We mould and assemble household appliances under contract. A retail customer wants a floor-cleaning robot that vacuums and mops, with a docking station that looks after it, and we need a design for both.

1. The station charges the robot, empties its dust, refills its water, and washes and dries its mop cloths without help.
2. We will build 50,000 sets a year. The factory cost should stay under €180 a set.
3. The robot cleans under furniture with 110 mm of clearance, passes between chair legs 400 mm apart and crosses sills of 20 mm.
4. Its suction is 20 kPa. One charge lasts at least 40 minutes with everything running.
5. On at least one side it mops to within 10 mm of the wall. On carpet, the wet cloths stay at least 8 mm above the plane on which the wheels stand.
6. With the robot parked, the set takes no more than 420 mm of width, 550 mm of depth and 500 mm of height. It weighs at most 12.5 kg without water.
7. The station holds at least 3 L of clean water and 2.5 L of dirty water, and has a 3.5 L dust bag.
8. The owner empties, washes and changes whatever gets dirty by hand, without tools.
9. It runs on 230 V and draws at most 680 W. It takes our usual detachable two-pole cord with a C17 connector.
10. It must pass IEC 60335 for household appliances. A glass of water (250 ml) spilled over the station's tanks must not reach mains parts.
11. Our tools can have side cores, but no unscrewing or collapsing cores. Line staff work with screwdrivers and hand presses, and cannot adjust or match parts.

---

**Stacking a station over a robot**

The width limit settles the station first. The robot will be about 350 mm across, so nothing useful fits beside it within 420 mm. I stack everything: the robot's bay below, the dust bag above it, the water tanks on top. The tower is 336 wide, 250 deep and 454 high. The bay roof is at 122, which clears the parked robot's highest point at about 111.

The robot backs in up a 5 degree ramp. The slope lifts its tail and makes room for a wash tray under the mops. Two acetal rollers centre the tail, and each tyre drops behind a 5 mm rubber chock that holds the robot against sprung contacts and seals.

For the tower's skin I compare 0.8 mm steel with 3 mm ABS. Over about 0.5 m² the steel adds some 1.6 kg, which uses up the whole weight allowance, and it would still need separate bosses. ABS it is, with flame-retardant V0 grades for the base, bay liner, bag chamber, fan shroud and rear cover, which surround the mains parts.

**Mops that lift and reach the wall**

A dragged cloth is cheap but hardly scrubs. I take two spinning pads of 122 mm, with their centres 124 mm apart. Each is pressed down with about 3 N. With a wet friction coefficient of 0.6 at a mean radius of 43 mm, that needs 3 × 0.6 × 0.043 = 0.08 N m. The drive is rated for 0.2 N m at 180 rpm, or 3.8 W from a 7 W motor.

The pads must rise over carpet. A lift motor for each would be the obvious answer, but the price speaks against two more motors. Instead the mop motor lifts its own pad. Forward, two posts on the output gear drive a cross pin in the spindle. In reverse, a one-way clutch holds the spindle and the pin climbs two helical ramps by 12 mm. At 7 N and a lead of 32 mm this takes 7 × 32 / 2π = 36 N mm before friction. The ramps are open along the gear's axis, so they mould without an unscrewing core. The clutch is rated for 0.5 N m and the drive can peak at 0.8, so the controller has to stop the motor on the first rise in current. Whether it does so before the clutch suffers is to be tested.

For the wall, I could fix one pad farther out, but that leaves a strip of 54 mm unmopped between the pads. So the right gearbox swings through 54 degrees about a steel pin, which carries the pad's rim to the robot's side line. The swing's pinion sits on a tolerance ring that slips at 0.15 N m, so the pad yields to a chair leg.

**Driving, sweeping and staying low**

Height goes to the lidar. Its turret stands 16 mm above the lid, and the total is 98 mm.

Wheels, mops and roller share one gear family of module 0.7: a 12-tooth steel pinion and clusters of 42 teeth. Wheels and mops end in 54 teeth, for 4.5 × 3.5 × 3.5 = 55:1. Shared clusters save tools, and brushed motors save money.

The wheels' hardest cases are a sill and the chock. With about 12 N on a 70 mm wheel, climbing a 20 mm sill takes 12 N × 32 mm = 0.38 N m, and climbing the chock's 5 mm takes 12 N × 18 mm = 0.22 N m. Pushing against half of an estimated 12 N from slope, contacts and seals adds 6 N × 30 mm = 0.18. The drive peaks at 0.8 N m. The ball bearing sits 10 mm inside the wheel's middle plane, and a plain bore 16 mm farther in takes the tipping load. Each wheel hangs on a sprung arm that drops 30 mm, and the belly's edge slopes from 10 to 23.5 mm to ride up a sill.

The roller turns at 1,300 rpm through 7:1. Its 0.06 N m takes 8 W of a 12 W motor. The whole unit floats on two pins and rests on the floor by its own weight, and a foam frame seals it to the bin. Two steel plates at the nose, about 0.2 kg together, keep the caster down when tank and pads are wet. I accept that dead weight.

Side brush and caster wind up hair, so they must come off by hand. A screw under the brush, or a clip inside the robot as the caster's only hold, would prevent that. Magnets hold both. The brush slides onto a steel square of 5 mm, and an 8 mm magnet in its hub clings to the square's end. The caster's stem stays clipped in the chassis; the fork, with its roller, slips onto the stem and hangs there by a 4 mm magnet. At an estimated 0.1 N per mm² of steel they hold with 2.5 N and 1 N, while fork and roller weigh about 0.13 N.

**Moving dust and water past the mains**

The station's dust fan needs 600 W. At 20 V that would be 30 A, so it runs on mains through a relay. A 72 W supply feeds everything else.

The fan can pull 20 kPa in the bag chamber. A flat roof of 232 × 124 mm and 2.6 mm thick, simply supported, would sag over 10 mm by the plate formula. I flute roof and floor 7 mm deep. Magnets and two pegs are enough for the door, because suction pulls it shut.

Behind the screwed rear cover, the fan's exhaust filter would be out of the owner's reach. It sits outside, in a frame that four pairs of magnets and two pegs hold on the cover; a fingertip behind the frame's lip pulls it off. A foam frame seals the fan's shroud to the cover. Some air still slips past the filter, through the notch for the motor's lead and the gap of 1.2 mm between fan and shroud. With the frame off, slots of 3.5 mm in cover and shroud keep fingers from the fan.

Dirty water goes up without passing through a pump. An air pump evacuates the dirty tank, which draws the basin empty. The lift of 430 mm needs 4.2 kPa, and the pump's relief opens at 12.

The deck under the tanks is a well with a drain to the wash basin. Leads pass down only behind a 20 mm dam, through a chimney 24 mm high. Some water could run in round the top cover's edge, behind the dam, where a closed dam would keep it from the drain. Three gaps of 12 mm in the dam, open to its top so that they can be moulded, and notches in the tank wall's foot lead it into the well. The chimney then guards the leads alone, and all four housing screws stand in rims. With both tanks in, the well holds about 0.4 L and the floor behind the dam 0.1 L before water reaches those rims.

**Tools, leads and the order of building**

At this volume nearly every body part is injection moulded, with 0.5 to 1 degree of draft and side cores only for cross holes. Snap hooks get a window under the barb. The chassis is PC-ABS V0, because it carries the wheels, mops, roller and fan; the robot's other shells are ABS. Pinions are sintered, the mop spindles are cold headed in magnetic stainless steel, and flat seals are die cut. Where two mouldings meet on pegs far apart, one peg has a round hole and the other a slot, so unlike shrinkage needs no fitting.

Motors, pumps, fans, lidar, battery, supply, valves and bearings are bought.

Drives are built as modules and dropped into the chassis from above. Bumper, main board and upper shell follow; battery, roller, caster fork, side brush, pads and bin go in last. Leads run past the lidar well to one board. The swinging mop's lead crosses over its pivot, so its length hardly changes. In the station, back and sides stay open until every hose and plug is on, and the rear cover carries no lead.

**Check against the brief**

The changes named under 7 and 8 are still missing from the model that follows, and they hold up its release.

1. Station services: all provided; the full cycle is to be tested.
2. Cost: not costed; parts, labour and tools must be priced against the €180 before release. Shared gears, self-lifting mops, brushed motors and ABS serve it.
3. Height 98 mm and body width 350 mm: met; the side brush's bristles bend. Sills of 20 mm: not shown. The torque is there, but at the edge a wheel needs a grip of 32 / 15 = 2.1, more than plain rubber gives. The tyre's lugs must hook the edge, or be made deeper; to be tested.
4. Suction: 20 kPa by the fan's rating, which leaves no margin for leaks at seals and flaps; to be measured at the throat, and a stronger fan chosen if it falls short. Running time: met by calculation with a new pack, 5.2 Ah / 6.5 A = 48 minutes; one that has lost a sixth of its capacity is down to 40. Recharging at 1 A takes over five hours.
5. Wall: the pad reaches the side line; the gap that steering leaves is to be tested. Lift: 12 - 3 = 9 mm as drawn, against 8; whether play at the rim and the wet cloth's sag stay within that 1 mm is to be measured, or the ramps must rise higher.
6. Size: met, about 378 × 498 × 454 mm with bristles and the exhaust filter's frame; the change under 7 makes it 496 mm high. Mass: met by estimate, 11 kg and about 0.2 for the taller tower, against 12.5; to be weighed.
7. Clean water: met, about 3.8 L with the lid on, whose grip dips into the tank. Dirty water: met, about 2.9 L at the float's signal. Dust bag: missed. The chamber measures 3.5 L, but the bag's own room is 226 × 111 × 106 mm, or 2.7 L. Chamber and tower must grow 42 mm taller, for 226 × 153 × 106 mm, or 3.5 L inside the felt and its round corners; at 496 mm the tower still fits, but the ribs of door and chamber must be worked out again, and the hoses and leads behind the chamber laid anew.
8. No tools: met for bin, filter, roller, pads, tray, bag and tanks, and by magnets for side brush, caster and exhaust filter. Whether brush and caster stay on over sills is to be tested. Missed for the basin's sump: it lies behind the bay's back wall, and the channel to it, 20 mm wide and 12 high, admits no hand. It must move forward, under the tray.
9. Power: not shown. By rating, 600 W for the dust fan and about 80 W into the 72 W supply make 680 W, with nothing to spare for the motor's tolerance. The control board must keep the 40 W dryer off while the fan runs, and the draw must be measured. The inlet is a C18, which takes the cord.
10. IEC 60335: to be tested. Spill: to be tested. Well and rear floor take 0.5 L against 0.25, and both drain. The test must also show that no drops follow the leads into the chimney, and that none run down the tower's back, behind the exhaust filter's frame and through the slots to the fan.
11. Tooling: met. Labour: nothing is adjusted or matched, but screwdrivers and hand presses are not enough. Some joints are glued, and others, such as the lid of the robot's water tank, need a welding machine: missed there. Question to the buyer: can the line add gluing, and may the welded groups be bought ready joined?

Two more weak spots are mine. The robot carries only about 0.1 L of water, so it returns often to refill. And some plugs on the main board are alike, such as those of the two mops; a swap shows only in the test run. They must be keyed differently before release.

design.py (build123d, millimetres) builds the pieces and their assembly, and ends with product, the parts list, where each made piece names the folder of its shop programs. Its other words: bodies: what moves as one, the first standing still; joins: how the copies of a body hold; joints: a tree, each at 0 in the pose drawn; stops: copies that meet at the end of a range; couples: gears, screws, belts and cables; followers: pushed along until they touch; springs: their two ends; cables: drawn only; order: each copy with the way it comes from, and how far; show: about six seconds of the product at work; bends: pressed aside as the other moves; limbs: a latch, tab or flap that bends as part of its piece; yearly: how many are made in a year; spec: the ratings, loads, sizes and flows of such a product; drives: what moves each axis. Part 1 of 5:

FILE: design.py
"""Robot vacuum and mop, parked in the station that charges it, empties it and washes its pads.

The robot is drawn in its own frame (origin under its centre, on the wheels' plane, nose toward -y);
DOCK sets that frame on the ramp. The station is drawn where it stands.
"""

import functools
import math

from build123d import *


# ---------------------------------------------------------------- Sizes

# Mouldings and screws
WALL, BIG_WALL, RIB = 2.2, 3, 1.4
DRAFT, STEEP = 1, 0.5  # degrees: usual, and on deep walls
PILOT = {2.2: 1.8, 2.9: 2.3, 3.5: 2.8}
CLEAR = {2.2: 2.5, 2.9: 3.2, 3.5: 3.9}
SIDES = (1, -1)  # the robot's left, then its right

# Robot body
TILT, ORIGIN_Z = 5, 13
ROBOT_R, ROBOT_H = 175, 98
FLOOR_Z, FLOOR_R, RIM_Z, NOSE_R = 10, 132, 23.5, 158.5
TAIL_R, TAIL_Y, SEAM_Z = 171.5, 8, 58  # seam height
MOP_BAY_Y, MOP_BAY_Z = 36, 19
TAIL_FLOOR_Z = MOP_BAY_Z + WALL
LID_R, LID_Z, DECK_Z = 160, 82, 79.6
CEILING_Z = DECK_Z - WALL
SHELL_SCREWS = [(s * x, y) for x, y in ((84, -124), (149, 55)) for s in SIDES] + [(87, 132), (-76, 140)]
SHELL_BOSS_Z = 68
LID_MAGNETS, LID_MAGNET_D = [(s * x, y) for x, y in ((58, -136), (118, 84)) for s in SIDES], 12
KEY_Y, KEY_W, KEY_D = -119.5, 52, 17
KEY_SCREW_X, KEY_ROOT_X, KEY_ARM_Z, KEY_STEM_X = 38, 27, 72, 12
SPEAKER_AT, SPEAKER_D, SOUND_CHANNEL_W = (-75, -30), 28, 22

# Turret and lidar
TURRET_Y, TURRET_D, TURRET_WELL_D, TURRET_CAP_H = -35.5, 71, 80, 5.2
TURRET_POST_ANGLE, TURRET_POST_W, TURRET_SILL_Z = -18, 5, 83.8
LIDAR_Z, LIDAR_FLANGE_D, CAGE_FLANGE_T = 62.2, 86, 1.6
LIDAR_SCREWS = [(27.5 * a, 27.5 * b) for a in SIDES for b in SIDES]

# Bumper
BUMPER_END_Y, BUMPER_TRAVEL, BUMPER_TOP_R, BUMPER_FOOT_R = 3.5, 4, 169.2, 172.4
STRIP_TOP_Z, STRIP_FLANGE_Z, STRIP_INNER_R = 31.3, 26, 163
STRIP_SEAT_Z = STRIP_FLANGE_Z + WALL
WINDOW_W, WINDOW_H, WINDOW_Z, WINDOW_PANE_W, WINDOW_Y = 62, 29, 52, 29, -165.5
GUIDE_X, GUIDE_Y, GUIDE_D, GUIDE_TOP_Z = 50, -138, 5.4, 28.5
BUMPER_LEDGE_Z, KEEPER_R, KEEPER_Y = LID_Z - 6, 165.3, -14
EAR_Y, BUMPER_SPRING_Z, BUMPER_SPRING_L, GATE_X, GATE_Y = -130, 32, 17, 37, -120.5

# Sensors, battery and main board
SOCKET_Z = 27
CLIFF_SENSORS = [(s * x, y) for x, y in ((68, -127), (138, -59), (159.5, 22)) for s in SIDES]  # at the nose, ahead of each tyre, and behind the axle clear of the swung pad
CLIFF_W, CLIFF_L, CARPET_AT, CARPET_D = 7, 14, (110, -96), 12
LASER_SCREWS, LASER_Z = [(14, -137), (-14, -137)], 41.8
WEIGHT_SCREWS, WEIGHT_Z, WEIGHT_T = [(s * 62.5, -141) for s in SIDES], 33.5, 4
WEIGHT_OUTLINE = [(34, -159), (58, -152), (80, -142), (80, -133), (20, -133), (20, -142)]  # its left half
BATTERY_L, BATTERY_W, BATTERY_Y, BATTERY_SOCKET_AT = 135, 38, -69.5, (49, -62.5)  # a 4S2P pack of 18650 cells in its sleeve
BATTERY_PLAY, BATTERY_Z, BATTERY_KEY_H = 0.7, FLOOR_Z + 3.4, 1.5
BATTERY_BAY_Z = BATTERY_Z + BATTERY_W
BATTERY_SCREWS = [(s * x, y) for x, y in ((50, BATTERY_Y - 25), (74.5, -60)) for s in SIDES]
BOARD_Z, BOARD_T = 57, 1.6
BOARD_OUTLINE = [(-84, -83), (-84, -112), (-74, -116), (-74, -131), (-62, -142), (62, -142), (74, -131), (74, -116), (84, -112), (84, -75), (36, -75), (36, -83)]
MAIN_PLUGS = {
    "battery": (49, -92), "dock": (10.5, -88), "fan": (31, -88), "lidar": (0, -88), "laser": (32, -137), "speaker": (-10.5, -88),
    "left wheel": (79, -102.5), "right wheel": (-79, -102.5), "left mop": (19.5, -88), "right mop": (-28, -88), "swing": (-40.5, -88), "roller": (65, -92), "brush": (-66.5, -88), "pump": (-19, -88),
    "left front": (51, -137), "right front": (-69, -124), "left rear": (69, -123.5), "right rear": (-55, -88),
}
SIDE_PLUGS_X = 68  # plugs farther out stand fore and aft
POWER_PLUGS, POWER_PLUG_L = ("battery", "roller"), 15  # JST VH: they lie flat, their mouths to the rear
BOARD_SCREWS = [(s * x, y) for x, y in ((37, -106), (79, -88)) for s in SIDES]
BOARD_POSTS = [(s * 7, -126) for s in SIDES]  # under the keys
HALL_W, HALL_T, BIN_SWITCH_AT, BIN_MAGNET_AT = 5, 3, (-41, 55), (-27, 55)

# Gearing, the same in all four kinds of drive; heights count from a gearcase's underside
MODULE, SHIFT, BACKLASH = 0.7, 0.3, 0.12
PINION_T, CLUSTER_T, OUTPUT_T, ROLLER_T, SWING_T, SECTOR_T = 12, 42, 54, 24, 14, 58
STAGE = MODULE * (PINION_T + CLUSTER_T) / 2
LAST_STAGE = MODULE * (PINION_T + OUTPUT_T) / 2
LEVEL_1, LEVEL_2, LEVEL_3 = (2.8, 6.3), (6.9, 10.9), (11.7, 17.2)
FIRST_TOP, SECOND_TOP, CASE_H, ROLLER_CASE_H = 11.3, 17.4, 17.8, 11.8
GEAR_PIN_Z, RUN = 1.1, 0.15  # a pin's end in its blind seat; the play of a plain bearing in a moulded bore
GEAR_PIN_D, MOTOR_D, MOTOR_L, ROLLER_MOTOR_D, ROLLER_MOTOR_L = 2.5, 24.4, 31, 27.7, 38
FACE_370, FACE_385 = (6.4, 17, 2), (10, 16, 2.3)  # the standard faces of both motors: boss, pitch of the screws, shaft
OUTPUT_R, CLUSTER_R, NOSE_CASE_R = 22.5, 18.3, 14.4
BEARING_BORE, BEARING_D, BEARING_W, BEARING_RING_D = 10, 19, 5, 12.9

# Wheels
WHEEL_D, WHEEL_W, WHEEL_RIM_D, WHEEL_X, WHEEL_HEX = 70, 20, 61, 128, 8
AXLE_Z, ARM_X, ARM_DROP, ARM_SLEEVE_D = WHEEL_D / 2, 107, 29.5, 28
ARM_L = LAST_STAGE + 2 * STAGE
ARM_AXES = [(0, 0), (LAST_STAGE, 0), (LAST_STAGE + STAGE, 0), (ARM_L, 0)]
ARM_LUGS = [(-23.5, 0), (51, 18.5), (51, -18.5)]
LEVER_L, PEG_D, WHEEL_SPRING_X, WHEEL_SPRING_END_Y, WHEEL_WEB_Z = 29, 4.6, 120, 22.4, 31
WELL_X0, WELL_X1, WELL_X2, WELL_Y0, WELL_Y1, WELL_Y2, WELL_TOP_Z = 106.2, 129.4, 150.5, -78, -47, 39, 73
WELL_SCREWS = [(148, -53), (140, 48), (97, -83)]
DROP_SWITCH_AT, DROP_SWITCH_Z, DROP_PLUNGER_Z, DROP_LEAD_Y = (110, -40), 70.3, 60.3, 6

# Caster and side brush
CASTER_Y, CASTER_TRAIL, CASTER_D, CASTER_W = -111, 6, 22, 22  # the robot has backed in, so the roller trails toward the nose
CASTER_WELL_D, CASTER_WELL_Z, CASTER_RIM_Z, CASTER_BOSS_Z, CASTER_AXLE_L = 38, 31, 18.5, 43, 32
BRUSH_AT, BRUSH_ARMS, BRUSH_ARM_R, TUFT_L, TUFT_SWEEP, TUFT_Z = (-113, -95), (199, 253), 40, 52, -13, (10.8, 3.7)
BRUSH_WELL_Z, BRUSH_MOTOR_Z = 21.4, 33
BRUSH_WELL = [(48, FLOOR_Z), (42, 12.6), (33, 18.4), (24, BRUSH_WELL_Z), (0, BRUSH_WELL_Z)]
BRUSH_MOTOR_EARS = [(-8, 8), (32, -13)]

# Roller
ROLLER_D, ROLLER_L, ROLLER_Y, ROLLER_TUBE_D, ROLLER_FINS, ROLLER_SQUARE = 40, 165, -10, 20, 6, 6
ROLLER_Z = ROLLER_D / 2
TROUGH_R, TROUGH_X0, TROUGH_X1, TROUGH_Z = 22, -92.2, 87, 6
THROAT_W, THROAT_Y, THROAT_Z0, THROAT_Z1 = 48, 21, 30, 44
FLOAT_Y, FLOAT_RANGE, FLOAT_ARM_X, FLOAT_TAB_Z = 34, (-2, 5.5), 95, 14.9  # the unit's weight presses the fins on the floor, to 1.5 under the wheels' plane
ROLLER_AXES = [(0, 0), (-13.25, 18.92), (1.23, 31.07), (-17.38, 34.35)]
ROLLER_LUGS = [(19.5, 20), (-31, 11), (-14, -5.5)]
GUARD_HOOKS_X, GUARD_HOOK_L, SKIDS_X, SKID_Y = (-55, 55), 12, (-76, -36, 36, 76), -44
GUARD_MOUTH, GUARD_TAB_W, GUARD_TAB_Y, GUARD_SPRING_L = 30.4, 14, 38, 26

# Mops
MOP_X, MOP_Y, PAD_D, PAD_T, MOP_HEX = 62, 105, 122, 6, 8
PAD_DROP, PAD_PRESS = 3, 1  # under the wheels' plane: as far as its spring can push a pad, and where the wash tray's ribs hold it
HOLDER_Z = PAD_T - PAD_PRESS
MOP_CASE_Z, MOP_ANGLES = 24.8, (144, 278)
MOP_AXES = [(0, 0), (LAST_STAGE, 0), (32.55, -16.37), (16.18, -25.82)]
MOP_LUGS = [(12, 21), (-15.5, -18), (46, -30.5)]
MOP_LIFT, CAM_TURN, CAM_Z, CAM_R0, CAM_R1, TOWER_Z = 12, 135, 20, 6.4, 9.6, 50  # CAM_Z: the cross pin's axis at its lowest
CAM_LEAD, CAM_TOP_Z = MOP_LIFT * 360 / CAM_TURN, CAM_Z + MOP_LIFT + 2
CAM_PARKED = CAM_TURN * (PAD_DROP - PAD_PRESS) / MOP_LIFT
SPINDLE_D, SPINDLE_Z0, SPINDLE_Z1, SPINDLE_SQUARE, CROSS_PIN_D, CROSS_PIN_L = 6, 6, 64.4, 3.5, 2.5, 18
CROSS_PIN_Z = MOP_CASE_Z + CAM_Z + PAD_DROP - PAD_PRESS
SPINDLE_NECK_Z = CROSS_PIN_Z + 2
CLUTCH_BORE, CLUTCH_D, CLUTCH_W, HUB_FLANGE_D, HUB_FLANGE_Z = 8, 14, 5.4, 12, (42.8, 44.3)
SWING_R, SWING_BEARING, SWING_ANGLE = 60, -19, 54  # swung out, the pad's rim reaches the robot's side line
SWING_PIN_D, SWING_PINION_ANGLE, SWING_BRACKET_Z, SWING_MAGNET_R, SWING_PEG_D = 5, 250, 48.5, 13, 4
SWING_POSTS = [(-53, 30), (-48, 47)]

# Bin, fan, duct and water
BIN_X0, BIN_X1, BIN_Y0, BIN_Y1, BIN_TOP_Z, BIN_WALL = -37, 90, 28, 81, 75, 2
BIN_HOOK_X, BIN_HOOK_L, BIN_HOOK_W, FLAP_W, FLAP_H, FLAP_Y = 26, 10, 18, 25, 16.6, BIN_Y1 - 1.7
INLET_FLAP_W, INLET_FLAP_H, INLET_FLAP_T = THROAT_W + 6, THROAT_Z1 - THROAT_Z0 + 8, 0.5
FILTER_T, FILTER_X, FILTER_WINDOW = 10, BIN_X1 - BIN_WALL - 2.45, (56, 74, 39, 61)
FAN_X, FAN_Y, FAN_Z, FAN_D, FAN_L, FAN_EAR_Z = 94, 70, 50, 54, 28, 34
FAN_SCREWS = [(130, 58), (130, 82)]
DUCT_W, DUCT_H, DUCT_Z, DUCT_Y = 32, 22, 35.5, 83.6
PANEL_W, PANEL_Y, CONTACT_X, CONTACT_Z, REFILL_AT, RECEIVER_Z = 77, 166.5, 33, 35, (23.5, 52.5), 53
TANK_W, TANK_Y0, TANK_Y1, TANK_Z0, TANK_Z1 = 74, 89, 151, 46.9, 74.6
TANK_SCREWS, TANK_OUTLET, OVERFLOW_AT, OVERFLOW_D = [(26, 94), (-23, 157)], (-27, 140), (-26, 124), 7.2
PUMP_AT, PUMP_D, DRIPS, DRIP_Z = (-53, 144), 22, [(94, 120), (-90, 136)], 28
PUMP_EAR, PUMP_EAR_Z, NIPPLE_D, NIPPLE_BORE = (-41.5, 155.5), 32, 3, 1.2

# Station
TOWER_W, TOWER_H, TOWER_FRONT_Y, TOWER_R = 336, 454, 60, 44
TOWER_REAR_Y, TOWER_REAR_R = 310, 20
TOWER_SEAM_Z, TOWER_GAP, ROOF_Z = 269, 1.3, 122
SIDE_Y = TOWER_FRONT_Y + TOWER_R
ROOF_TOP_Z = ROOF_Z + 0.5 + BIG_WALL
LIGHT_W, LIGHT_H, LIGHT_Z = 20.4, 4.2, 281.6
BAY_W, BAY_BACK_W = 316, 200
RAMP_FRONT_Y, RAMP_KNEE_Y, RAMP_END_Y, RAMP_LIP, RAMP_R = -176.5, -119, 32, 1.2, 42
NOTCH_W = 68
TRACK_X0, TRACK_X1, TRACK_Y, TRACK_PITCH, TRACK_RIBS = 108, 162, -28, 6.5, 19
GRIP_X0, GRIP_X1, GRIP_Y0, GRIP_Y1, GRIP_T = 122, 154, -23.7, 24, 1.5
CHOCK_W, CHOCK_H, CHOCK_FLANK = 7, 5, 20
BASE_Z = ORIGIN_Z + RAMP_END_Y * math.tan(math.radians(TILT))

# Station, inside
BASE_RIB_Z, TRAY_Z, TRAY_R = 4.6, 9, 66
SUMP_AT, SUMP_Z, SUMP_R, SUMP_PITCH, BASIN_FALL = (-40, 196), 3.4, 5, 32, 0.022  # the basin's floor falls to the sump from all sides
PROBE_Y, PROBE_D, PROBE_TIP_Z, DRAIN_Y = 14, 6, 12, 28  # from the sump: the probe that stops the water under the brim, and the tank well's drain
RAMP_PEGS = [(s * 150, 42) for s in SIDES]
PEG_SLOT_PLAY = 2  # a peg's slot is so much longer than wide: it takes up the unlike shrinkage of two mouldings
FEET = [(s * x, y) for x, y in ((150, 74), (146, 262)) for s in SIDES]
GUIDE_ROLLERS, GUIDE_ROLLER_Z = [(s * 144, 109) for s in SIDES], 38
LINER_SCREWS, LINER_FOOT_Z = [(s * x, y) for x, y in ((146, 176), (118, 290)) for s in SIDES], 26
HOUSING_SCREWS = [(s * x, y) for x, y in ((134, 116), (147, 272)) for s in SIDES]
COVER_SCREWS = [(s * 90, z) for s in SIDES for z in (BASE_Z + 5, ROOF_TOP_Z + 5)]
PLATE_Y, PLATE_Z0, PLATE_Z1, PLATE_GROOVE_X = 175, -12.4, 93.8, 92
SPOUT_X, SPOUT_Z, BEACON_Z, BEACON_WINDOW = 18, 14, 62, (136, 30, 1, 2)
DRYER_X, DRYER_SLOT_W, DRYER_SLOTS_H, DRYER_SLOT_Z = 60, 40, (4, 8), 6  # the slot beside the dryer is the narrower, so both pads get like shares
AIR_DUCT_Z0, AIR_DUCT_Z1, AIR_DUCT_WAIST_Z, AIR_DUCT_DEPTH, AIR_DUCT_WALL, AIR_INLET_Z, AIR_INLET_H = -11.8, 15, 10.5, 11.8, 1.8, 3, 8
LEAF_SCREWS, LEAF_W, LEAF_T = [(s * 78, CONTACT_Z) for s in SIDES], 8, 0.5
CHAMBER_W, CHAMBER_H, CHAMBER_Y0, CHAMBER_Y1, CHAMBER_Z, CHAMBER_WALL = 232, 128, 66, 190, 196, 2.6
FLUTES_X, FLUTE_W, FLUTE_CREST_W, FLUTE_DEPTH, VALLEY_X = (-78, -30, 30, 78), 30, 18, 7, 54
DOOR_MAGNETS, DOOR_MAGNET_D = [(s * 129, CHAMBER_Z + t * 40) for s in SIDES for t in SIDES], 10
CHAMBER_SCREWS = [(s * 127, ROOF_TOP_Z + 6) for s in SIDES]
HOSE_D, HOSE_Y, HOSE_BEND, BAG_INLET_Z = 32, 246, 40, 222
DUST_FAN_X, DUST_FAN_D, DUST_FAN_L, DUST_FAN_Y = 80, 104, 96, 200
DUST_FAN_EARS, SHROUD_L = [(-42, 44), (-42, -44), (30, 53), (30, -53)], 101
DUST_FAN_SCREWS = [(DUST_FAN_X + x, CHAMBER_Z + z) for x, z in DUST_FAN_EARS]
FILTER_MAGNETS = [(DUST_FAN_X + s * 46.5, CHAMBER_Z + t * 30) for s in SIDES for t in SIDES]
FILTER_PEGS = [(DUST_FAN_X + s * 46.5, CHAMBER_Z) for s in SIDES]
WATER_PUMP_AT, VALVE_AT, AIR_PUMP_AT, DRYER_AT, SUPPLY_AT = (-105, 222), (-68, 268), (72, 274), (DRYER_X, 214), (-78, 262)
UNIT_PITCH, UNIT_Z, DRYER_PITCH, SUPPLY_PITCH, INLET_PITCH = 44, BASE_Z + 7, 72, 96, 40
CONTROL_AT, CONTROL_W, CONTROL_H, CONTROL_Y, INLET_AT = (-82, 200), 100, 64, CHAMBER_Y1 + 12, (-50, 102)
INLET_SCREWS = [(INLET_AT[0] + s * INLET_PITCH / 2, INLET_AT[1]) for s in SIDES]
CONTROL_SCREWS = [(a * (CONTROL_W / 2 - 5), b * (CONTROL_H / 2 - 5)) for a in SIDES for b in SIDES]
CONTROL_PLUGS = {"supply": (-30, -26), "pump": (-15, -26), "valve": (-4, -26), "air pump": (7, -26), "dryer": (18, -26), "contacts": (29, -26), "beacon": (44, -9), "basin": (44, 8), "light": (-22, 26), "levels": (2, 26)}
CLEAN_PORT, DIRTY_PORTS, PORT_D = (140, 212), [(-40, 212), (-136, 212)], 21.4
CLEAN_TANK_X, DIRTY_TANK_X, BIG_TANK_Y = (-3, 160), (-160, -13), (68.5, 234)
BIG_TANK_Z0, BIG_TANK_Z1, BIG_TANK_RIM_Z, LID_T = 280, 449.5, 441, 2.5
FLOAT_D, FLOAT_H, LEVEL_SENSORS = 20, 42, [(80, 304), (-112, 420)]
LATCH_W, LATCH_T, LATCH_L, LATCH_BARB, LATCH_TAB, LATCH_LEDGE = 40, 1.8, 22, 1.8, 10, 2.6
DAM_H, WELL_DRAIN_AT, LEAD_CHIMNEY_AT, LIGHT_LEAD_AT = 20, (-24, 226), (0, 290), (-8, 298)
DAM_GAPS, DAM_GAP_W, WALL_NOTCH_H = (-90, -24, 90), 12, 8  # they drain the floor behind the dam
TANK_WALL_Y, TANK_WALL_W, TANK_WALL_GROOVES = 243, 322, (-150, 30, 150)
HANDLE_Y, HANDLE_L, HANDLE_W, TOP_SCREWS = 156, 116, 20, [(s * 90, 274) for s in SIDES]

# Die-cut foam: a frame's opening, border and thickness; a pad's sides, thickness and corner
FOAM_FRAMES = {
    "Door gasket": (CHAMBER_W, CHAMBER_H - 1, 4.5, 3.5),
    "Dust fan seal": (50, 48, 10, 10),
    "Exhaust seal": (72, 68, 3.5, 4),
    "Throat seal": (THROAT_W, THROAT_Z1 - THROAT_Z0, 8, 10),
    "Filter seal": (40, 41, 3.5, 3),
    "Duct seal": (DUCT_W - 5.5, DUCT_H - 4.5, 4, 4),
    "Fan seal": (22, 18, 6, 6),
}
FOAM_PADS = {"Exhaust filter": (76, 76, 6, 12), "Silencer": (22, 24, 8, 2), "Battery pad": (110, 18, 2, 2)}

DOCK = Location((0, 0, ORIGIN_Z), (TILT, 0, 0))


def polar(r, angle, about=(0, 0)):
    return about[0] + r * math.cos(math.radians(angle)), about[1] + r * math.sin(math.radians(angle))


def bearing_of(a, b):
    return math.degrees(math.atan2(b[1] - a[1], b[0] - a[0]))


def on_mop(k, point):
    """A point of the left (0) or right (1) mop gearbox, in the robot's plan."""
    return polar(math.hypot(*point), MOP_ANGLES[k] + bearing_of((0, 0), point), (SIDES[k] * MOP_X, MOP_Y))


def ramp_z(y):
    """Height of the ramp's face."""
    knee = ORIGIN_Z + RAMP_KNEE_Y * math.tan(math.radians(TILT))
    if y >= RAMP_KNEE_Y:
        return ORIGIN_Z + y * math.tan(math.radians(TILT))
    return RAMP_LIP + (knee - RAMP_LIP) * (y - RAMP_FRONT_Y) / (RAMP_KNEE_Y - RAMP_FRONT_Y)


def swung(point):
    """Where a point of the right mop gearbox lies when that is swung out."""
    return polar(math.dist(SWING_AT, point), bearing_of(SWING_AT, point) + SWING_ANGLE, SWING_AT)


SWING_PIVOT = polar(SWING_R, SWING_BEARING)  # in the gearbox's plan
SWING_AT = on_mop(1, SWING_PIVOT)
SWING_PINION_AT = polar(MODULE * (SWING_T + SECTOR_T) / 2, SWING_PINION_ANGLE, SWING_AT)
SWING_SWITCHES = [polar(SWING_MAGNET_R, SWING_PINION_ANGLE - s * SWING_ANGLE / 2, SWING_AT) for s in SIDES]  # home, and swung out
SWING_PEGS = [polar(r - 0.2 + SWING_PEG_D / 2, angle, at) for r, angle, at in ((OUTPUT_R, 15, on_mop(1, (0, 0))), (NOSE_CASE_R, 235, swung(on_mop(1, MOP_AXES[3]))))]


# ---------------------------------------------------------------- Sketches


def disc(d, at=(0, 0)):
    with BuildSketch() as s:
        with Locations(at):
            Circle(d / 2)
    return s.sketch


def ring(outer, inner, at=(0, 0)):
    return disc(outer, at) - disc(inner, at)


def polygon(points, r=0):
    """A polygon, with one corner radius or one for each corner."""
    with BuildSketch() as s:
        Polygon(*points, align=None)
        for point, radius in zip(points, r if isinstance(r, list) else [r] * len(points)):
            if radius:
                fillet(s.vertices().sort_by_distance((*point, 0))[0], radius)
    return s.sketch


def rect(x0, x1, y0, y1, r=0):
    (x0, x1), (y0, y1) = sorted((x0, x1)), sorted((y0, y1))
    return polygon([(x0, y0), (x1, y0), (x1, y1), (x0, y1)], r)


def panel(w, h, r=0, at=(0, 0)):
    return rect(at[0] - w / 2, at[0] + w / 2, at[1] - h / 2, at[1] + h / 2, r)


def hexagon(across_flats):
    with BuildSketch() as s:
        RegularPolygon(across_flats / 2, 6, major_radius=False)
    return s.sketch


def belt(circles, grow=0):
    """The outline of a belt round circles (x, y, r), given counter-clockwise."""
    circles = [(x, y, r + grow) for x, y, r in circles]
    pairs = list(zip(circles, circles[1:] + circles[:1]))
    normals = [bearing_of(a, b) - math.degrees(math.acos((a[2] - b[2]) / math.dist(a[:2], b[:2]))) for a, b in pairs]
    with BuildSketch() as s:
        with BuildLine():
            for (a, b), normal, following in zip(pairs, normals, normals[1:] + normals[:1]):
                Line(polar(a[2], normal, a), polar(b[2], normal, b))
                ThreePointArc(*(polar(b[2], normal + (following - normal) % 360 * t, b) for t in (0, 0.5, 1)))
        make_face()
    return s.sketch


def slot(a, b, w):
    return belt([(*a, w / 2), (*b, w / 2)])


@functools.cache
def gear(teeth, shift):
    """Involute teeth of 20 degrees, one of them on +x."""
    pitch = MODULE * teeth / 2
    base, tip, root = pitch * math.cos(math.radians(20)), pitch + MODULE * (1 + shift), pitch - MODULE * (1.25 - shift)
    thickness = MODULE * (math.pi / 2 + 2 * shift * math.tan(math.radians(20))) - BACKLASH

    def half(r):
        involute = lambda a: math.tan(a) - a
        return math.degrees(thickness / (2 * pitch) + involute(math.radians(20)) - involute(math.acos(min(base / r, 1))))

    low = max(base, root)
    radii = (low, low + 0.45 * (tip - low), tip)
    edges = []
    for k in range(teeth):
        a, b = 360 * k / teeth, 360 * (k + 1) / teeth
        gap = [polar(low, a + half(low)), polar(root, a + half(low)), polar(root, b - half(low)), polar(low, b - half(low))]
        gap = gap if base > root else gap[1:3]
        edges.append(Edge.make_three_point_arc(*(polar(r, a - half(r)) for r in radii)))
        edges.append(Edge.make_line(polar(tip, a - half(tip)), polar(tip, a + half(tip))))
        edges.append(Edge.make_three_point_arc(*(polar(r, a + half(r)) for r in reversed(radii))))
        edges += [Edge.make_line(p, q) for p, q in zip(gap, gap[1:])]
    return Sketch([Face(Wire(edges))])


def meshed(centre, turn, teeth, other, other_teeth):
    """The turn at which a gear on the other centre meshes with this one."""
    line = bearing_of(centre, other)
    return line + 180 - (180 - (line - turn) * teeth) / other_teeth


# ---------------------------------------------------------------- Features

SKETCH_PLANES = {"X": (Plane.YZ, 1), "Y": (Plane.XZ, -1), "Z": (Plane.XY, 1)}


def prism(outline, start, end, draft=DRAFT, axis="Z"):
    """An extrusion along an axis that has the outline at start and narrows toward end by the draft."""
    plane, sign = SKETCH_PLANES[axis]
    plane = plane.offset(sign * start)
    run, solids = plane.z_dir * sign * (end - start), []
    for face in outline.faces():
        solid = Solid.extrude(plane * face, run)
        if draft:
            walls = [f for f in solid.faces() if abs(f.normal_at().dot(plane.z_dir)) < 0.5]
            solid = solid.draft(walls, Plane(plane.origin, z_dir=run), draft)
        solids.append(solid)
    return solids


def pad(outline, start, end, draft=DRAFT, axis="Z"):
    add(prism(outline, start, end, draft, axis))


def pocket(outline, start, end, draft=DRAFT, axis="Z"):
    add(prism(outline, start, end, draft, axis), mode=Mode.SUBTRACT)


def trim(outline, start, end, draft=DRAFT, axis="Z"):
    add(prism(outline, start, end, draft, axis), mode=Mode.INTERSECT)


def discs(d, places):
    return Sketch() + [disc(d, at) for at in places]


def holes(d, places, start, end, axis="Z"):
    pocket(discs(d, places), start, end, 0, axis)


def pilots(screw, places, mouth, bottom, axis="Z"):
    pocket(discs(PILOT[screw], places), mouth, bottom, STEEP, axis)


def bearing_seat(floor, mouth):
    """It grips on a straight land, behind a conical lead-in."""
    land = floor + math.copysign(2.8, mouth - floor)
    holes(BEARING_D - 0.08, [(0, 0)], floor, land)
    pocket(disc(BEARING_D - 0.08), land, mouth, -12)


def turned(profile, r=0, mode=Mode.ADD):
    """A profile (radius, z), revolved about Z."""
    add(Solid.revolve(Plane.XZ * polygon(profile, r).face(), 360, Axis.Z), mode=mode)


def bosses(places, foot, top, screw=2.9, depth=None, axis="Z", d=None):
    """Screw bosses, their pilots cored down to the wall."""
    way = math.copysign(1, top - foot)
    pad(discs(d or 2.2 * screw, places), top, foot, -STEEP, axis)
    pilots(screw, places, top, top - way * (depth or abs(top - foot) - 0.8), axis)


def pillars(places, foot, top, d=9, screw=2.9):
    """Tall bosses; pillar_cores hollows them from below."""
    pad(discs(d, places), top, foot, -STEEP)
    pilots(screw, places, top, top - 3.3 * screw)


def pillar_cores(places, foot, top, d=9, screw=2.9, wall=WALL):
    return prism(discs(d - 2 * wall, places), top - 3.3 * screw - wall, foot, -STEEP)


def snap_hooks(places, length, floor, width=8, barb=0.8):
    """Hooks that rise from z = 0 of each place and catch toward its -y, over a window in the floor."""
    with Locations(*places):
        pad(rect(-width / 2, width / 2, -barb - 0.2, 1.5), -0.2, length + 2.6)
        pocket(rect(-width / 2 - 0.6, width / 2 + 0.6, -barb - 0.5, 0.1), -floor, length, STEEP)
        pocket(polygon([(-2, length + 0.6), (-barb, length + 0.6), (0.4, length + 2.7), (-2, length + 2.7)]), -width, width, 0, "X")


# ---------------------------------------------------------------- Standard parts


@functools.cache
def make_tapping_screw(d, length):
    with BuildPart() as p:
        turned([(0, -length), (0.1 * d, -length), (d / 2, 0.8 * d - length), (d / 2, 0), (0.95 * d, 0), (0.95 * d, 0.48 * d), (0.62 * d, 0.83 * d), (0, 0.83 * d)])
        pocket(panel(d, 0.22 * d) + panel(0.22 * d, d), 0.83 * d, 0.38 * d, 0)
    return p.part


@functools.cache
def make_pan_screw(d, length):
    head, height = {1.6: (3.2, 1.3), 2.5: (5, 2.1)}[d]
    with BuildPart() as p:
        turned([(0, -length), (d / 2, -length), (d / 2, 0), (head / 2, 0), (head / 2, 0.45 * height), (0.3 * head, height), (0, height)])
        pocket(panel(d, 0.22 * d) + panel(0.22 * d, d), height, 0.4 * height, 0)
    return p.part


@functools.cache
def make_pin(d, length):
    with BuildPart() as p:
        pad(disc(d), 0, length, 0)
        chamfer(p.edges().filter_by(GeomType.CIRCLE), d / 10)
    return p.part


@functools.cache
def make_round(d, height, bore=0):
    """A washer, bearing ring, magnet or foot."""
    with BuildPart() as p:
        pad(ring(d, bore) if bore else disc(d), 0, height, 0)
    return p.part


def make_spring(d, wire, length):
    return make_round(d, length, d - 2 * wire)


def make_e_clip():
    with BuildPart() as p:
        pad(ring(7, 3.2) - rect(1, 4, -1.3, 1.3), 0, 0.6, 0)
    return p.part


@functools.cache
def make_motor(d=MOTOR_D, length=MOTOR_L, face=FACE_370, encoder=0):
    """A brushed motor's can, its face on z = 0."""
    boss, pitch, shaft = face
    with BuildPart() as p:
        pad(disc(d), 0, -length, 0)
        fillet(p.edges().filter_by(GeomType.CIRCLE), 0.8)
        pad(disc(boss), 0, 1.8, 0)
        if encoder:
            pad(disc(d - 3), -length, -length - encoder, 0)
        holes(2.5, [(0, s * pitch / 2) for s in SIDES], 0, -3.6)
        holes(shaft + 0.06, [(0, 0)], 2, -12)
    return p.part


def d_shaft(d):
    return disc(d) - rect(-d, d, d / 3, d)


@functools.cache
def make_motor_shaft(reach, face=FACE_370):
    with BuildPart() as p:
        pad(disc(face[2]), -11.9, reach - 4.2, 0)
        pad(d_shaft(face[2]), reach - 4.2, reach, 0)
    return p.part


# ---------------------------------------------------------------- Robot: shells

FAR = 200  # beyond every wall of the robot


def behind(y, d):
    return disc(d) & rect(-FAR, FAR, y, FAR)


def wheel_well(side, grow=0):
    x0, x1, x2, y0, y1, y2 = WELL_X0 - grow, WELL_X1 + grow, WELL_X2 + grow, WELL_Y0 - grow, WELL_Y1 - grow, WELL_Y2 + grow
    corners = [(x0, y0), (x1, y0), (x1, y1), (x2, y1), (x2, y2), (x0, y2)]
    radii = [1.5 + grow, 1.5 + grow, 3.2 - grow, 8 + grow, 3 + grow, 1 + grow]
    return polygon([(side * x, y) for x, y in corners][::side], radii[::side])


def wheel_well_seats(side):
    """Half bearings on the seam of curb and housing: for the arm's sleeve and stub, and for the roller unit's pin."""
    inner, outer = (side * (WELL_X0 - 4), side * (WELL_X0 + 1)), (side * (WELL_X1 - 1), side * (WELL_X1 + 4))
    return prism(disc(ARM_SLEEVE_D + 0.3, (-ARM_L, AXLE_Z)) + disc(4.2, (FLOAT_Y, AXLE_Z)), *inner, 0, "X") + prism(disc(8.3, (-ARM_L, AXLE_Z)), *outer, 0, "X")


def mop_bay(grow=0):
    """The room of the lifted pads, the right one swung in or out."""
    return rect(-FAR, FAR, MOP_BAY_Y - grow, FAR) + disc(PAD_D + 3 + 2 * grow, swung((-MOP_X, MOP_Y)))


def battery_hatch(grow=0):
    return panel(BATTERY_L + 2 * (BATTERY_PLAY + grow), BATTERY_W + 2 * (BATTERY_PLAY + grow), 1.5 + grow, (0, BATTERY_Y))


def battery_ears(grow=0):
    roots = [(x, BATTERY_Y) for x, _ in BATTERY_SCREWS[:2]] + [(x / 2, y) for x, y in BATTERY_SCREWS[2:]]
    return Sketch() + [slot(screw, root, 11 + 2 * grow) for screw, root in zip(BATTERY_SCREWS, roots)]


def make_chassis():
    floor, caster = FLOOR_Z + WALL, (0, CASTER_Y)
    bay_top, ledge = BATTERY_BAY_Z, STRIP_FLANGE_Z - 0.2
    guides = [(s * GUIDE_X, GUIDE_Y) for s in SIDES]
    well_screws = [(s * x, y) for s in SIDES for x, y in WELL_SCREWS]
    mop_screws = [on_mop(0, lug) for lug in MOP_LUGS]
    brush_screws = [(BRUSH_AT[0] + x, BRUSH_AT[1] + y) for x, y in BRUSH_MOTOR_EARS]
    cliffs = lambda places, grow: Sketch() + [panel(CLIFF_W + 2 * grow, CLIFF_L + 2 * grow, 1 + grow, at) for at in places]
    gates = lambda grow: Sketch() + [panel(9 + 2 * grow, 5 + 2 * grow, 1 + grow, (s * GATE_X, GATE_Y)) for s in SIDES]
    seat = EAR_Y + BUMPER_SPRING_L
    with BuildPart() as p:
        # Dish, with the chamfer that climbs steps, and what stands of the nose wall
        turned([(0, FLOOR_Z), (FLOOR_R, FLOOR_Z), (NOSE_R, RIM_Z), (NOSE_R - 0.3, SEAM_Z), (NOSE_R - 2.2, SEAM_Z), (NOSE_R - 2.5, RIM_Z + 1.2), (FLOOR_R - 0.5, floor), (0, floor)])
        pocket(rect(-96, 96, -FAR, -100) + rect(-FAR, FAR, -70, FAR), SEAM_Z, ledge)
        pocket(rect(-FAR, FAR, TAIL_Y + WALL, FAR), ledge, TAIL_FLOOR_Z)
        pad(disc(2 * NOSE_R - 16) & mop_bay(WALL) & rect(-FAR, FAR, 0, MOP_BAY_Y + 2), TAIL_FLOOR_Z, FLOOR_Z, -DRAFT)

        with BuildPart():  # domes over battery, caster and side brush; curbs round the wheels
            pad(battery_hatch(WALL), bay_top + WALL, FLOOR_Z, -STEEP)
            pad(battery_ears(WALL), floor + 2, FLOOR_Z, -DRAFT)
            pad(disc(CASTER_WELL_D + 2 * WALL, caster) + panel(24, 6, 0, (0, CASTER_Y + 17.5)), CASTER_WELL_Z + WALL, FLOOR_Z, -DRAFT)
            pad(wheel_well(1, WALL) + wheel_well(-1, WALL), AXLE_Z, FLOOR_Z, -STEEP)
            with Locations(BRUSH_AT):
                turned([(0, FLOOR_Z + 1)] + [(1.03 * r, z + 1.9) for r, z in BRUSH_WELL])
        with BuildPart():  # bosses of the nose
            pad(discs(6.4, BATTERY_SCREWS), floor + 9.8, floor, -STEEP)
            pad(disc(8.5, caster), CASTER_BOSS_Z, CASTER_WELL_Z + 1, -STEEP)
            pad(discs(3.6, BOARD_POSTS), BOARD_Z, CASTER_WELL_Z + 1, -STEEP)
            pad(discs(7.6, WEIGHT_SCREWS), WEIGHT_Z, FLOOR_Z, -STEEP)
            pad(discs(6.4, well_screws), AXLE_Z, FLOOR_Z, -STEEP)
            pad(discs(6.4, brush_screws), BRUSH_MOTOR_Z, FLOOR_Z, -STEEP)
            pad(discs(10.6, SHELL_SCREWS[:2]), SHELL_BOSS_Z, FLOOR_Z, -STEEP)
            pad(discs(8.6, guides), ledge, FLOOR_Z, -DRAFT)
            pad(discs(GUIDE_D, guides), ledge, GUIDE_TOP_Z, 0)
            pillars(BOARD_SCREWS, FLOOR_Z, BOARD_Z, 7.6)
            pillars(LASER_SCREWS, FLOOR_Z, LASER_Z, 7.6)
            pillars(SWING_POSTS, FLOOR_Z, SWING_BRACKET_Z)
        with BuildPart():  # sensor sockets, and the troughs of the bumper's springs
            pad(cliffs(CLIFF_SENSORS[:4], RIB) + gates(RIB) + disc(CARPET_D + 2 * RIB, CARPET_AT), SOCKET_Z, FLOOR_Z, -STEEP)
            with Locations((GUIDE_X, 0), (-GUIDE_X, 0)):
                pad(rect(-4.7, 4.7, EAR_Y + 5, seat + RIB) - rect(-3.5, 3.5, EAR_Y, seat + 0.1), BUMPER_SPRING_Z + 4, FLOOR_Z + 1, -STEEP)
                pad(rect(-0.6, 0.6, EAR_Y + 5.5, seat + 0.5), BUMPER_SPRING_Z - 3.1, FLOOR_Z + 1, -STEEP)
        turned([(FLOOR_R, FLOOR_Z), (NOSE_R, RIM_Z), (FAR, RIM_Z), (FAR, 0), (FLOOR_R, 0)], mode=Mode.SUBTRACT)

        with BuildPart():  # tail: raised floor over the pads, outer wall, ledges for the bumper's ends
            pad(behind(TAIL_Y, 2 * TAIL_R) - rect(-147, 147, 0, MOP_BAY_Y), RIM_Z, MOP_BAY_Z)
            pad(behind(TAIL_Y, 2 * TAIL_R) - rect(-156, 156, 0, 20), RIM_Z, SEAM_Z, STEEP)
            pocket(behind(TAIL_Y + 2.2, 2 * TAIL_R - 4.6) + rect(-152, 152, 0, 20), SEAM_Z, TAIL_FLOOR_Z, STEEP)
            pad(ring(2 * ROBOT_R - 12, 2 * NOSE_R - 3) & rect(-FAR, FAR, -22, TAIL_Y + 1), RIM_Z, ledge)
            pocket(rect(-PANEL_W / 2 - 0.2, PANEL_W / 2 + 0.2, PANEL_Y - 6, FAR), RIM_Z, SEAM_Z, -STEEP)
            pocket(rect(-PANEL_W / 2 - 0.2, PANEL_W / 2 + 0.2, PANEL_Y - 6, PANEL_Y + 0.1) + rect(-20, 20, PANEL_Y, FAR), TAIL_FLOOR_Z, RIM_Z, -STEEP)
            with PolarLocations(0, 7, 41, 14):
                pocket(rect(TAIL_R - 4, TAIL_R + 2, -1.3, 1.3), 28, SEAM_Z, -STEEP)  # exhaust grille
        with BuildPart():  # seats of mop drives, bin, duct, tank, pump and fan
            pad(discs(10.6, SHELL_SCREWS[2:]), SHELL_BOSS_Z, MOP_BAY_Z + 1, -STEEP)
            pad((wheel_well(1, WALL) + wheel_well(-1, WALL)) & rect(-FAR, FAR, TAIL_Y + 4, FAR), AXLE_Z, MOP_BAY_Z + 1, -STEEP)
            pad(cliffs(CLIFF_SENSORS[4:], RIB), SOCKET_Z, MOP_BAY_Z + 1, -STEEP)
            pad(discs(9, mop_screws), MOP_CASE_Z, MOP_BAY_Z + 1, -DRAFT)
            pad(disc(10, SWING_AT), MOP_CASE_Z - 0.1, MOP_BAY_Z + 1, -DRAFT)
            pad(discs(SWING_PEG_D, SWING_PEGS), MOP_CASE_Z + 4, MOP_BAY_Z + 1, -STEEP)  # the swing's stops
            pillars(TANK_SCREWS, MOP_BAY_Z + 1, TANK_Z0)
            bosses(FAN_SCREWS, MOP_BAY_Z + 1, FAN_EAR_Z, depth=11)
            pad(disc(PUMP_D + 3.6, PUMP_AT) + slot(PUMP_AT, PUMP_EAR, 5.6) - disc(PUMP_D + 0.3, PUMP_AT), TAIL_FLOOR_Z, PUMP_EAR_Z - 2, STEEP)
            bosses([PUMP_EAR], MOP_BAY_Z + 1, PUMP_EAR_Z, depth=9)
            pad(discs(NIPPLE_D, DRIPS), DRIP_Z, MOP_BAY_Z + 1, -STEEP)
            pad(Sketch() + [panel(6, 1.8, 0, (s * 33, PANEL_Y - WALL - 1.2)) for s in SIDES], CONTACT_Z, MOP_BAY_Z + 1, -STEEP)
            pad(rect(-19, 19, DUCT_Y + 2.4, DUCT_Y + 4), DUCT_Z, MOP_BAY_Z + 1, -STEEP)
            pocket(panel(DUCT_W - 0.8, 6, 0, (0, DUCT_Y + 3)), DUCT_Z - DUCT_H / 2 + 0.6, DUCT_Z, -STEEP)
            pad(rect(BIN_X0 - RIB, BIN_X0, 60, 74) + rect(BIN_X1, BIN_X1 + RIB, 42, 49) + rect(-34, -24, BIN_Y1, BIN_Y1 + RIB) + rect(24, 34, BIN_Y1, BIN_Y1 + RIB), 32, MOP_BAY_Z + 1, -STEEP)

        with BuildPart(mode=Mode.SUBTRACT):  # hollows from below
            pad(mop_bay(), 0, MOP_BAY_Z, STEEP)
            pad(battery_hatch(), bay_top, FLOOR_Z, -STEEP)
            pad(battery_ears(), FLOOR_Z, FLOOR_Z + 2)
            pad(disc(CASTER_WELL_D, caster), CASTER_WELL_Z, FLOOR_Z, -DRAFT)
            pad(discs(6.8, SHELL_SCREWS), SHELL_BOSS_Z - WALL, FLOOR_Z, -STEEP)
            pad(discs(5.4, mop_screws), MOP_BAY_Z, MOP_CASE_Z - WALL)
            with Locations(BRUSH_AT):
                turned([(0, FLOOR_Z)] + BRUSH_WELL)
        with BuildPart(mode=Mode.SUBTRACT):  # pillar cores and screw holes
            for places, top in ((BOARD_SCREWS, BOARD_Z), (LASER_SCREWS, LASER_Z)):
                add(pillar_cores(places, FLOOR_Z, top, 7.6, wall=1.8))
            for places, top in ((SWING_POSTS, SWING_BRACKET_Z), (TANK_SCREWS, TANK_Z0)):
                add(pillar_cores(places, FLOOR_Z, top))
            for places, top, depth in ((well_screws, AXLE_Z, 8.8), (brush_screws, BRUSH_MOTOR_Z, 9), (guides, GUIDE_TOP_Z, 7.5), (BATTERY_SCREWS, floor - 0.2, -8.4)):
                pad(discs(PILOT[2.9], places), top, top - depth, STEEP)
            pad(discs(PILOT[3.5], WEIGHT_SCREWS), WEIGHT_Z, WEIGHT_Z - 9, STEEP)
            pad(discs(CLEAR[2.9], SHELL_SCREWS), SEAM_Z, SHELL_BOSS_Z, 0)
            pad(discs(CLEAR[2.2], mop_screws), MOP_BAY_Z, MOP_CASE_Z, 0)
            pad(disc(4 + RUN, caster), CASTER_WELL_Z, CASTER_BOSS_Z, 0)
            pad(disc(SWING_PIN_D - 0.04, SWING_AT), MOP_BAY_Z + 1, MOP_CASE_Z, 0)  # a light press: the bracket's blind seat carries the pin's top and keeps it in
        with BuildPart(mode=Mode.SUBTRACT):  # openings
            with BuildSketch(mode=Mode.PRIVATE) as swing_slot:
                with BuildLine(mode=Mode.PRIVATE):
                    path = CenterArc(SWING_AT, SWING_R, MOP_ANGLES[1] + SWING_BEARING - 180, SWING_ANGLE)
                SlotArc(path.edge(), 19)
            pad(swing_slot.sketch + disc(19, (MOP_X, MOP_Y)), TAIL_FLOOR_Z, MOP_BAY_Z, 0)
            pad(disc(12, BRUSH_AT), SOCKET_Z, FLOOR_Z)
            pad(discs(NIPPLE_BORE, DRIPS), DRIP_Z, MOP_BAY_Z, 0)
            pad(disc(OVERFLOW_D + 0.2, OVERFLOW_AT), TAIL_FLOOR_Z, MOP_BAY_Z, 0)
            pad(panel(16.2, 6.2, 1, BATTERY_SOCKET_AT), bay_top + WALL, bay_top, 0)
            pad(cliffs(CLIFF_SENSORS, 0) + disc(CARPET_D, CARPET_AT), SOCKET_Z, FLOOR_Z, STEEP)
            pad(gates(0), SOCKET_Z, floor + 1, STEEP)
            pad(rect(-102, 103.2, -40.5, THROAT_Y + 1.5, 2) + [rect(x - 2, x + 2, SKID_Y - 2.5, -38) for x in SKIDS_X], floor, FLOOR_Z, 0)
            pad(wheel_well(1) + wheel_well(-1), AXLE_Z, FLOOR_Z, STEEP)
            add(wheel_well_seats(1) + wheel_well_seats(-1))
    return p.part

def make_upper_shell():
    turret, tray_d = (0, TURRET_Y), LIDAR_FLANGE_D + 2
    lidar_screws = [(x, TURRET_Y + y) for x, y in LIDAR_SCREWS]
    bin_well = lambda grow: rect(BIN_X0 - grow, BIN_X1 + grow, BIN_Y0 - grow, BIN_Y1 + grow, 3 + grow) + bin_ears(0.4 + grow)
    with BuildPart() as p:
        turned([(0, SEAM_Z), (TAIL_R - 0.3, SEAM_Z), (BUMPER_TOP_R, LID_Z), (0, LID_Z)], [0, 0, 2.5, 0])
        trim(rect(-FAR, FAR, TAIL_Y + 0.3, FAR), SEAM_Z, LID_Z)
        pad(disc(2 * NOSE_R - 0.6), SEAM_Z, DECK_Z)
        pocket(disc(2 * LID_R + 0.8), LID_Z, DECK_Z)
        pocket(disc(2 * NOSE_R - 5), SEAM_Z, CEILING_Z)
        pocket(behind(TAIL_Y + 2.5, 2 * TAIL_R - 5), SEAM_Z, CEILING_Z, 4.7)
        pocket(behind(TAIL_Y + 4.2, 2 * BUMPER_TOP_R - 5) - disc(2 * LID_R + 5), CEILING_Z, LID_Z - WALL, 3)
        pocket(rect(-32, 32, -FAR, -140), SEAM_Z, 67)
        pocket(rect(140, FAR, -60, TAIL_Y + 1) + rect(-FAR, -140, -60, TAIL_Y + 1), SEAM_Z, BUMPER_LEDGE_Z + 0.3, STEEP)
        pad(ring(2 * KEEPER_R, 2 * NOSE_R - 3) & rect(-FAR, FAR, KEEPER_Y, TAIL_Y + 1.5), BUMPER_LEDGE_Z + 0.3, DECK_Z - 0.8)  # they hold the bumper's ends down

        # Lidar tray, bin well, speaker ring, bosses
        pad(disc(tray_d + 2 * WALL, turret), CEILING_Z, LIDAR_Z - WALL)
        pad(bin_well(2.8), CEILING_Z, 70)
        pad(ring(SPEAKER_D + 3.6, SPEAKER_D + 0.3, SPEAKER_AT), CEILING_Z, CEILING_Z - 3)
        pad(discs(6.4, lidar_screws), LIDAR_Z - 1, LIDAR_Z - 8.2)
        bosses(SHELL_SCREWS, DECK_Z - 0.2, SHELL_BOSS_Z, depth=8.5)
        bosses([(s * KEY_SCREW_X, KEY_Y) for s in SIDES], CEILING_Z, KEY_ARM_Z, 2.2, 6.2)
        pad(FLOAT_STOP, CEILING_Z, FLOAT_STOP_Z, 0)
        pocket(disc(tray_d, turret), DECK_Z, LIDAR_Z)
        pilots(2.9, lidar_screws, LIDAR_Z, LIDAR_Z - 6.6)
        pocket(bin_well(0.6), DECK_Z, 70)
        pocket(slot((-KEY_W / 2 + KEY_D / 2, KEY_Y), (KEY_W / 2 - KEY_D / 2, KEY_Y), KEY_D + 0.8), DECK_Z, CEILING_Z, 0)
        pocket(panel(14, 9, 2, (0, TURRET_Y - 12)), LIDAR_Z, LIDAR_Z - WALL, 0)
        holes(2.5, [SPEAKER_AT] + [polar(7, 60 * k, SPEAKER_AT) for k in range(6)], DECK_Z, CEILING_Z)
        pocket(slot(SPEAKER_AT, turret, SOUND_CHANNEL_W), DECK_Z, DECK_Z - 1)  # leads the sound under the lid to the gap round the turret
        holes(LID_MAGNET_D + 0.2, LID_MAGNETS, DECK_Z, DECK_Z - 1)
    return p.part


def make_lid():
    under = DECK_Z + 0.1
    with BuildPart() as p:
        turned([(0, under), (LID_R, under), (LID_R - 0.04, LID_Z - 0.5), (LID_R - 0.5, LID_Z), (0, LID_Z)])
        pocket(disc(TURRET_WELL_D, (0, TURRET_Y)), LID_Z, under + 0.7, 55)
        holes(TURRET_WELL_D - 4.4, [(0, TURRET_Y)], LID_Z, under)
        pocket(slot((-KEY_W / 2 + KEY_D / 2, KEY_Y), (KEY_W / 2 - KEY_D / 2, KEY_Y), KEY_D + 0.6), LID_Z, under, 0)
        holes(LID_MAGNET_D + 0.2, LID_MAGNETS, under, under + 1)
    return p.part


def make_key():
    """One half of the key strip, on a sprung arm; its stem reaches the switch on the main board."""
    cap = lambda inset: slot((0, 0), (KEY_W / 2 - KEY_D / 2, 0), KEY_D - 2 * inset) & rect(0.1 + inset, KEY_W, -KEY_D, KEY_D)
    foot, top = KEY_ARM_Z - 1.2, LID_Z + 0.6
    with BuildPart() as p:
        pad(cap(0), foot, top, STEEP)
        chamfer(p.edges().group_by(Axis.Z)[-1], 0.3)
        pad(slot((KEY_W / 2 - 1, 0), (KEY_SCREW_X, 0), 6), foot, KEY_ARM_Z, 0)
        pocket(cap(1.4), foot, top - 1.6, STEEP)
        pad(disc(3.4, (KEY_STEM_X, 0)), top - 1, BOARD_Z + BOARD_T + 5.4)
        holes(CLEAR[2.2], [(KEY_SCREW_X, 0)], foot, KEY_ARM_Z)
    return p.part


def make_turret_cage():
    r, foot, top = TURRET_D / 2 - 0.7, LIDAR_Z + 2, ROBOT_H - TURRET_CAP_H
    with BuildPart() as p:
        turned([(r - 3.4, foot), (LIDAR_FLANGE_D / 2, foot), (LIDAR_FLANGE_D / 2, foot + CAGE_FLANGE_T), (r + 0.1, foot + CAGE_FLANGE_T), (r - 0.15, top), (r - 1.3, top), (r - 1.35, top + 3), (r - 3.1, top + 3)])
        for k in range(4):
            with Locations(Rot(0, 0, TURRET_POST_ANGLE + 90 * k)):
                pocket(rect(TURRET_POST_W / 2, TURRET_D, TURRET_POST_W / 2, TURRET_D), TURRET_SILL_Z, ROBOT_H, -DRAFT)
        sills = [e for e in p.edges().filter_by(GeomType.LINE) if abs(e.center().Z - TURRET_SILL_Z) < 0.01]
        fillet(sills, 1.6)
        holes(CLEAR[2.9], LIDAR_SCREWS, foot, foot + 2)
    return p.part


def make_turret_cap():
    r, foot = TURRET_D / 2, ROBOT_H - TURRET_CAP_H
    with BuildPart() as p:
        turned([(0, foot + 3), (r - 2, foot + 3), (r - 1.95, foot), (r, foot), (r - 0.1, ROBOT_H), (0, ROBOT_H)], [0, 0, 0, 0, 0.6, 0])
    return p.part


def window_outline(grow=0):
    return panel(WINDOW_W + 2 * grow, WINDOW_H + 2 * grow, 5 + grow, (0, WINDOW_Z))


def bumper_window():
    return prism(window_outline(), WINDOW_Y + 1.6, -FAR, -STEEP, "Y")


def make_bumper():
    ledge, foot, top = BUMPER_LEDGE_Z, BUMPER_FOOT_R, BUMPER_TOP_R
    with BuildPart() as p:
        turned([(foot - WALL, STRIP_SEAT_Z), (foot, STRIP_SEAT_Z), (foot - 0.1, STRIP_TOP_Z + 3), (top + 0.9, LID_Z - 9), (top - 0.5, LID_Z), (top - 3, LID_Z), (top - 3.2, ledge),
                (STRIP_INNER_R, ledge), (STRIP_INNER_R, ledge - 2), (top - 1.3, ledge - 2)], [0, 0, 0, 30, 1.6, 0.4, 0.5, 0, 0, 0.8])
        trim(rect(-FAR, FAR, -FAR, BUMPER_END_Y), STRIP_SEAT_Z, LID_Z, STEEP)
        add(bumper_window(), mode=Mode.SUBTRACT)
    return p.part


def make_bumper_strip():
    inner, guides = BUMPER_FOOT_R + 0.1, GUIDE_D + 0.4
    with BuildPart() as p:
        turned([(STRIP_INNER_R, STRIP_FLANGE_Z), (inner, STRIP_FLANGE_Z), (inner + 0.1, RIM_Z), (ROBOT_R, RIM_Z), (ROBOT_R - 0.15, STRIP_TOP_Z), (inner + 0.1, STRIP_TOP_Z),
                (inner, STRIP_SEAT_Z), (STRIP_INNER_R, STRIP_SEAT_Z)], [0, 0, 0, 0, 0.5, 0, 0, 0])
        trim(rect(-FAR, FAR, -FAR, BUMPER_END_Y), RIM_Z, STRIP_TOP_Z)
        for s in SIDES:
            # Ear with the guide slot, the spring's lip and the flag for the light gate
            x0, x1 = s * (GATE_X - 4), s * (GUIDE_X + 8)
            pad(rect(x0, x1, -FAR, EAR_Y) & disc(2 * STRIP_INNER_R + 4), STRIP_FLANGE_Z, STRIP_SEAT_Z, 0)
            pad(rect(x0, x1, EAR_Y - 2, EAR_Y), STRIP_SEAT_Z, BUMPER_SPRING_Z + 4, STEEP)
            pad(panel(1.4, 9, 0, (s * GATE_X, EAR_Y + 3.5)), STRIP_FLANGE_Z, BUMPER_SPRING_Z + 4, STEEP)
            pocket(rect(s * GATE_X - 1, s * GATE_X + 1, EAR_Y - 0.1, EAR_Y + 9), STRIP_FLANGE_Z, BUMPER_SPRING_Z - 1)
            pocket(slot((s * GUIDE_X, GUIDE_Y - 0.2), (s * GUIDE_X, GUIDE_Y - BUMPER_TRAVEL + 0.2), guides), STRIP_SEAT_Z, STRIP_FLANGE_Z, 0)
    return p.part


def make_window():
    with BuildPart() as p:
        pad(window_outline(-0.03), WINDOW_Y + 1.6, -ROBOT_R, STEEP, "Y")
        turned([(0, STRIP_TOP_Z), (BUMPER_FOOT_R - 0.1, STRIP_TOP_Z), (BUMPER_TOP_R + 0.7, LID_Z - 9), (0, LID_Z - 9)], mode=Mode.INTERSECT)
        pocket(window_outline(-2), WINDOW_Y - 0.6, -ROBOT_R, -8, "Y")
        pocket(panel(WINDOW_PANE_W, WINDOW_H - 5, 0, (0, WINDOW_Z)), WINDOW_Y - 0.6, WINDOW_Y - 0.1, 0, "Y")
    return p.part


def make_nose_weight():
    """Two of these keep the caster down when the tail carries a full tank and wet, lifted pads."""
    with BuildPart() as p:
        pad(polygon(WEIGHT_OUTLINE + [(-x, y) for x, y in reversed(WEIGHT_OUTLINE)], 3), 0, WEIGHT_T, 0)
        holes(4.2, WEIGHT_SCREWS, 0, WEIGHT_T)
    return p.part


def make_battery_cover():
    with BuildPart() as p:
        pad(battery_hatch(-0.1) + battery_ears(-0.3), FLOOR_Z, FLOOR_Z + 2, 0)
        holes(CLEAR[2.9], BATTERY_SCREWS, FLOOR_Z, FLOOR_Z + 2)
    return p.part


# ---------------------------------------------------------------- Robot: gears and gearcases


@functools.cache
def make_motor_pinion(face=FACE_370):
    with BuildPart() as p:
        pad(gear(PINION_T, SHIFT) - d_shaft(face[2] + 0.05), LEVEL_1[0] - 0.3, LEVEL_1[1] + 0.2, 0)
    return p.part


@functools.cache
def make_cluster(level, top):
    """A wheel of 42 teeth under a pinion of 12; without a top, the plain idler."""
    with BuildPart() as p:
        pad(gear(CLUSTER_T, -SHIFT), *level, 0)
        pocket(ring(23, 7), level[0], level[1] - 2.2)
        if top:
            pad(gear(PINION_T, SHIFT), level[1], top, 0)
        holes(GEAR_PIN_D + RUN, [(0, 0)], 0, CASE_H)
    return p.part


def output_wheel():
    pad(gear(OUTPUT_T, -SHIFT), *LEVEL_3, 0)
    pocket(ring(31, 13), LEVEL_3[0], LEVEL_3[1] - 2.6)


def gearcase(circles, lugs, axes, height, motor_in_floor):
    """An open case round the circles, with screw lugs, and blind seats for the pins of both clusters, which the cover shuts in."""
    pad(belt(circles) + discs(6, lugs), height, 0)
    pocket(belt(circles, -2), height, WALL)
    pad(disc(5.4, axes[1]), WALL, LEVEL_2[0] - 0.1)
    pad(disc(5.4, axes[2]), WALL, LEVEL_1[0] - 0.1, 0)
    holes(GEAR_PIN_D - 0.08, axes[1:3], GEAR_PIN_Z, LEVEL_1[0])
    pocket(disc(GEAR_PIN_D - 0.08, axes[1]), LEVEL_1[0], height, -DRAFT)
    if motor_in_floor:
        motor_seat(axes, 0, WALL)


def gear_cover(circles, lugs, axes, height):
    pad(belt(circles) + discs(6, lugs), height, height + WALL, 0)
    pad(disc(5.4, axes[2]), height, FIRST_TOP + 0.1)
    pocket(discs(GEAR_PIN_D + 0.05, axes[1:3]), height + 1.4, 0, -STEEP)
    holes(CLEAR[2.2], lugs, height, height + WALL)


def motor_turn(axes):
    """The motor's two screws lie square to the line from the first cluster."""
    return bearing_of(axes[2], axes[3])


def motor_face(axes):
    return FACE_385 if axes is ROLLER_AXES else FACE_370
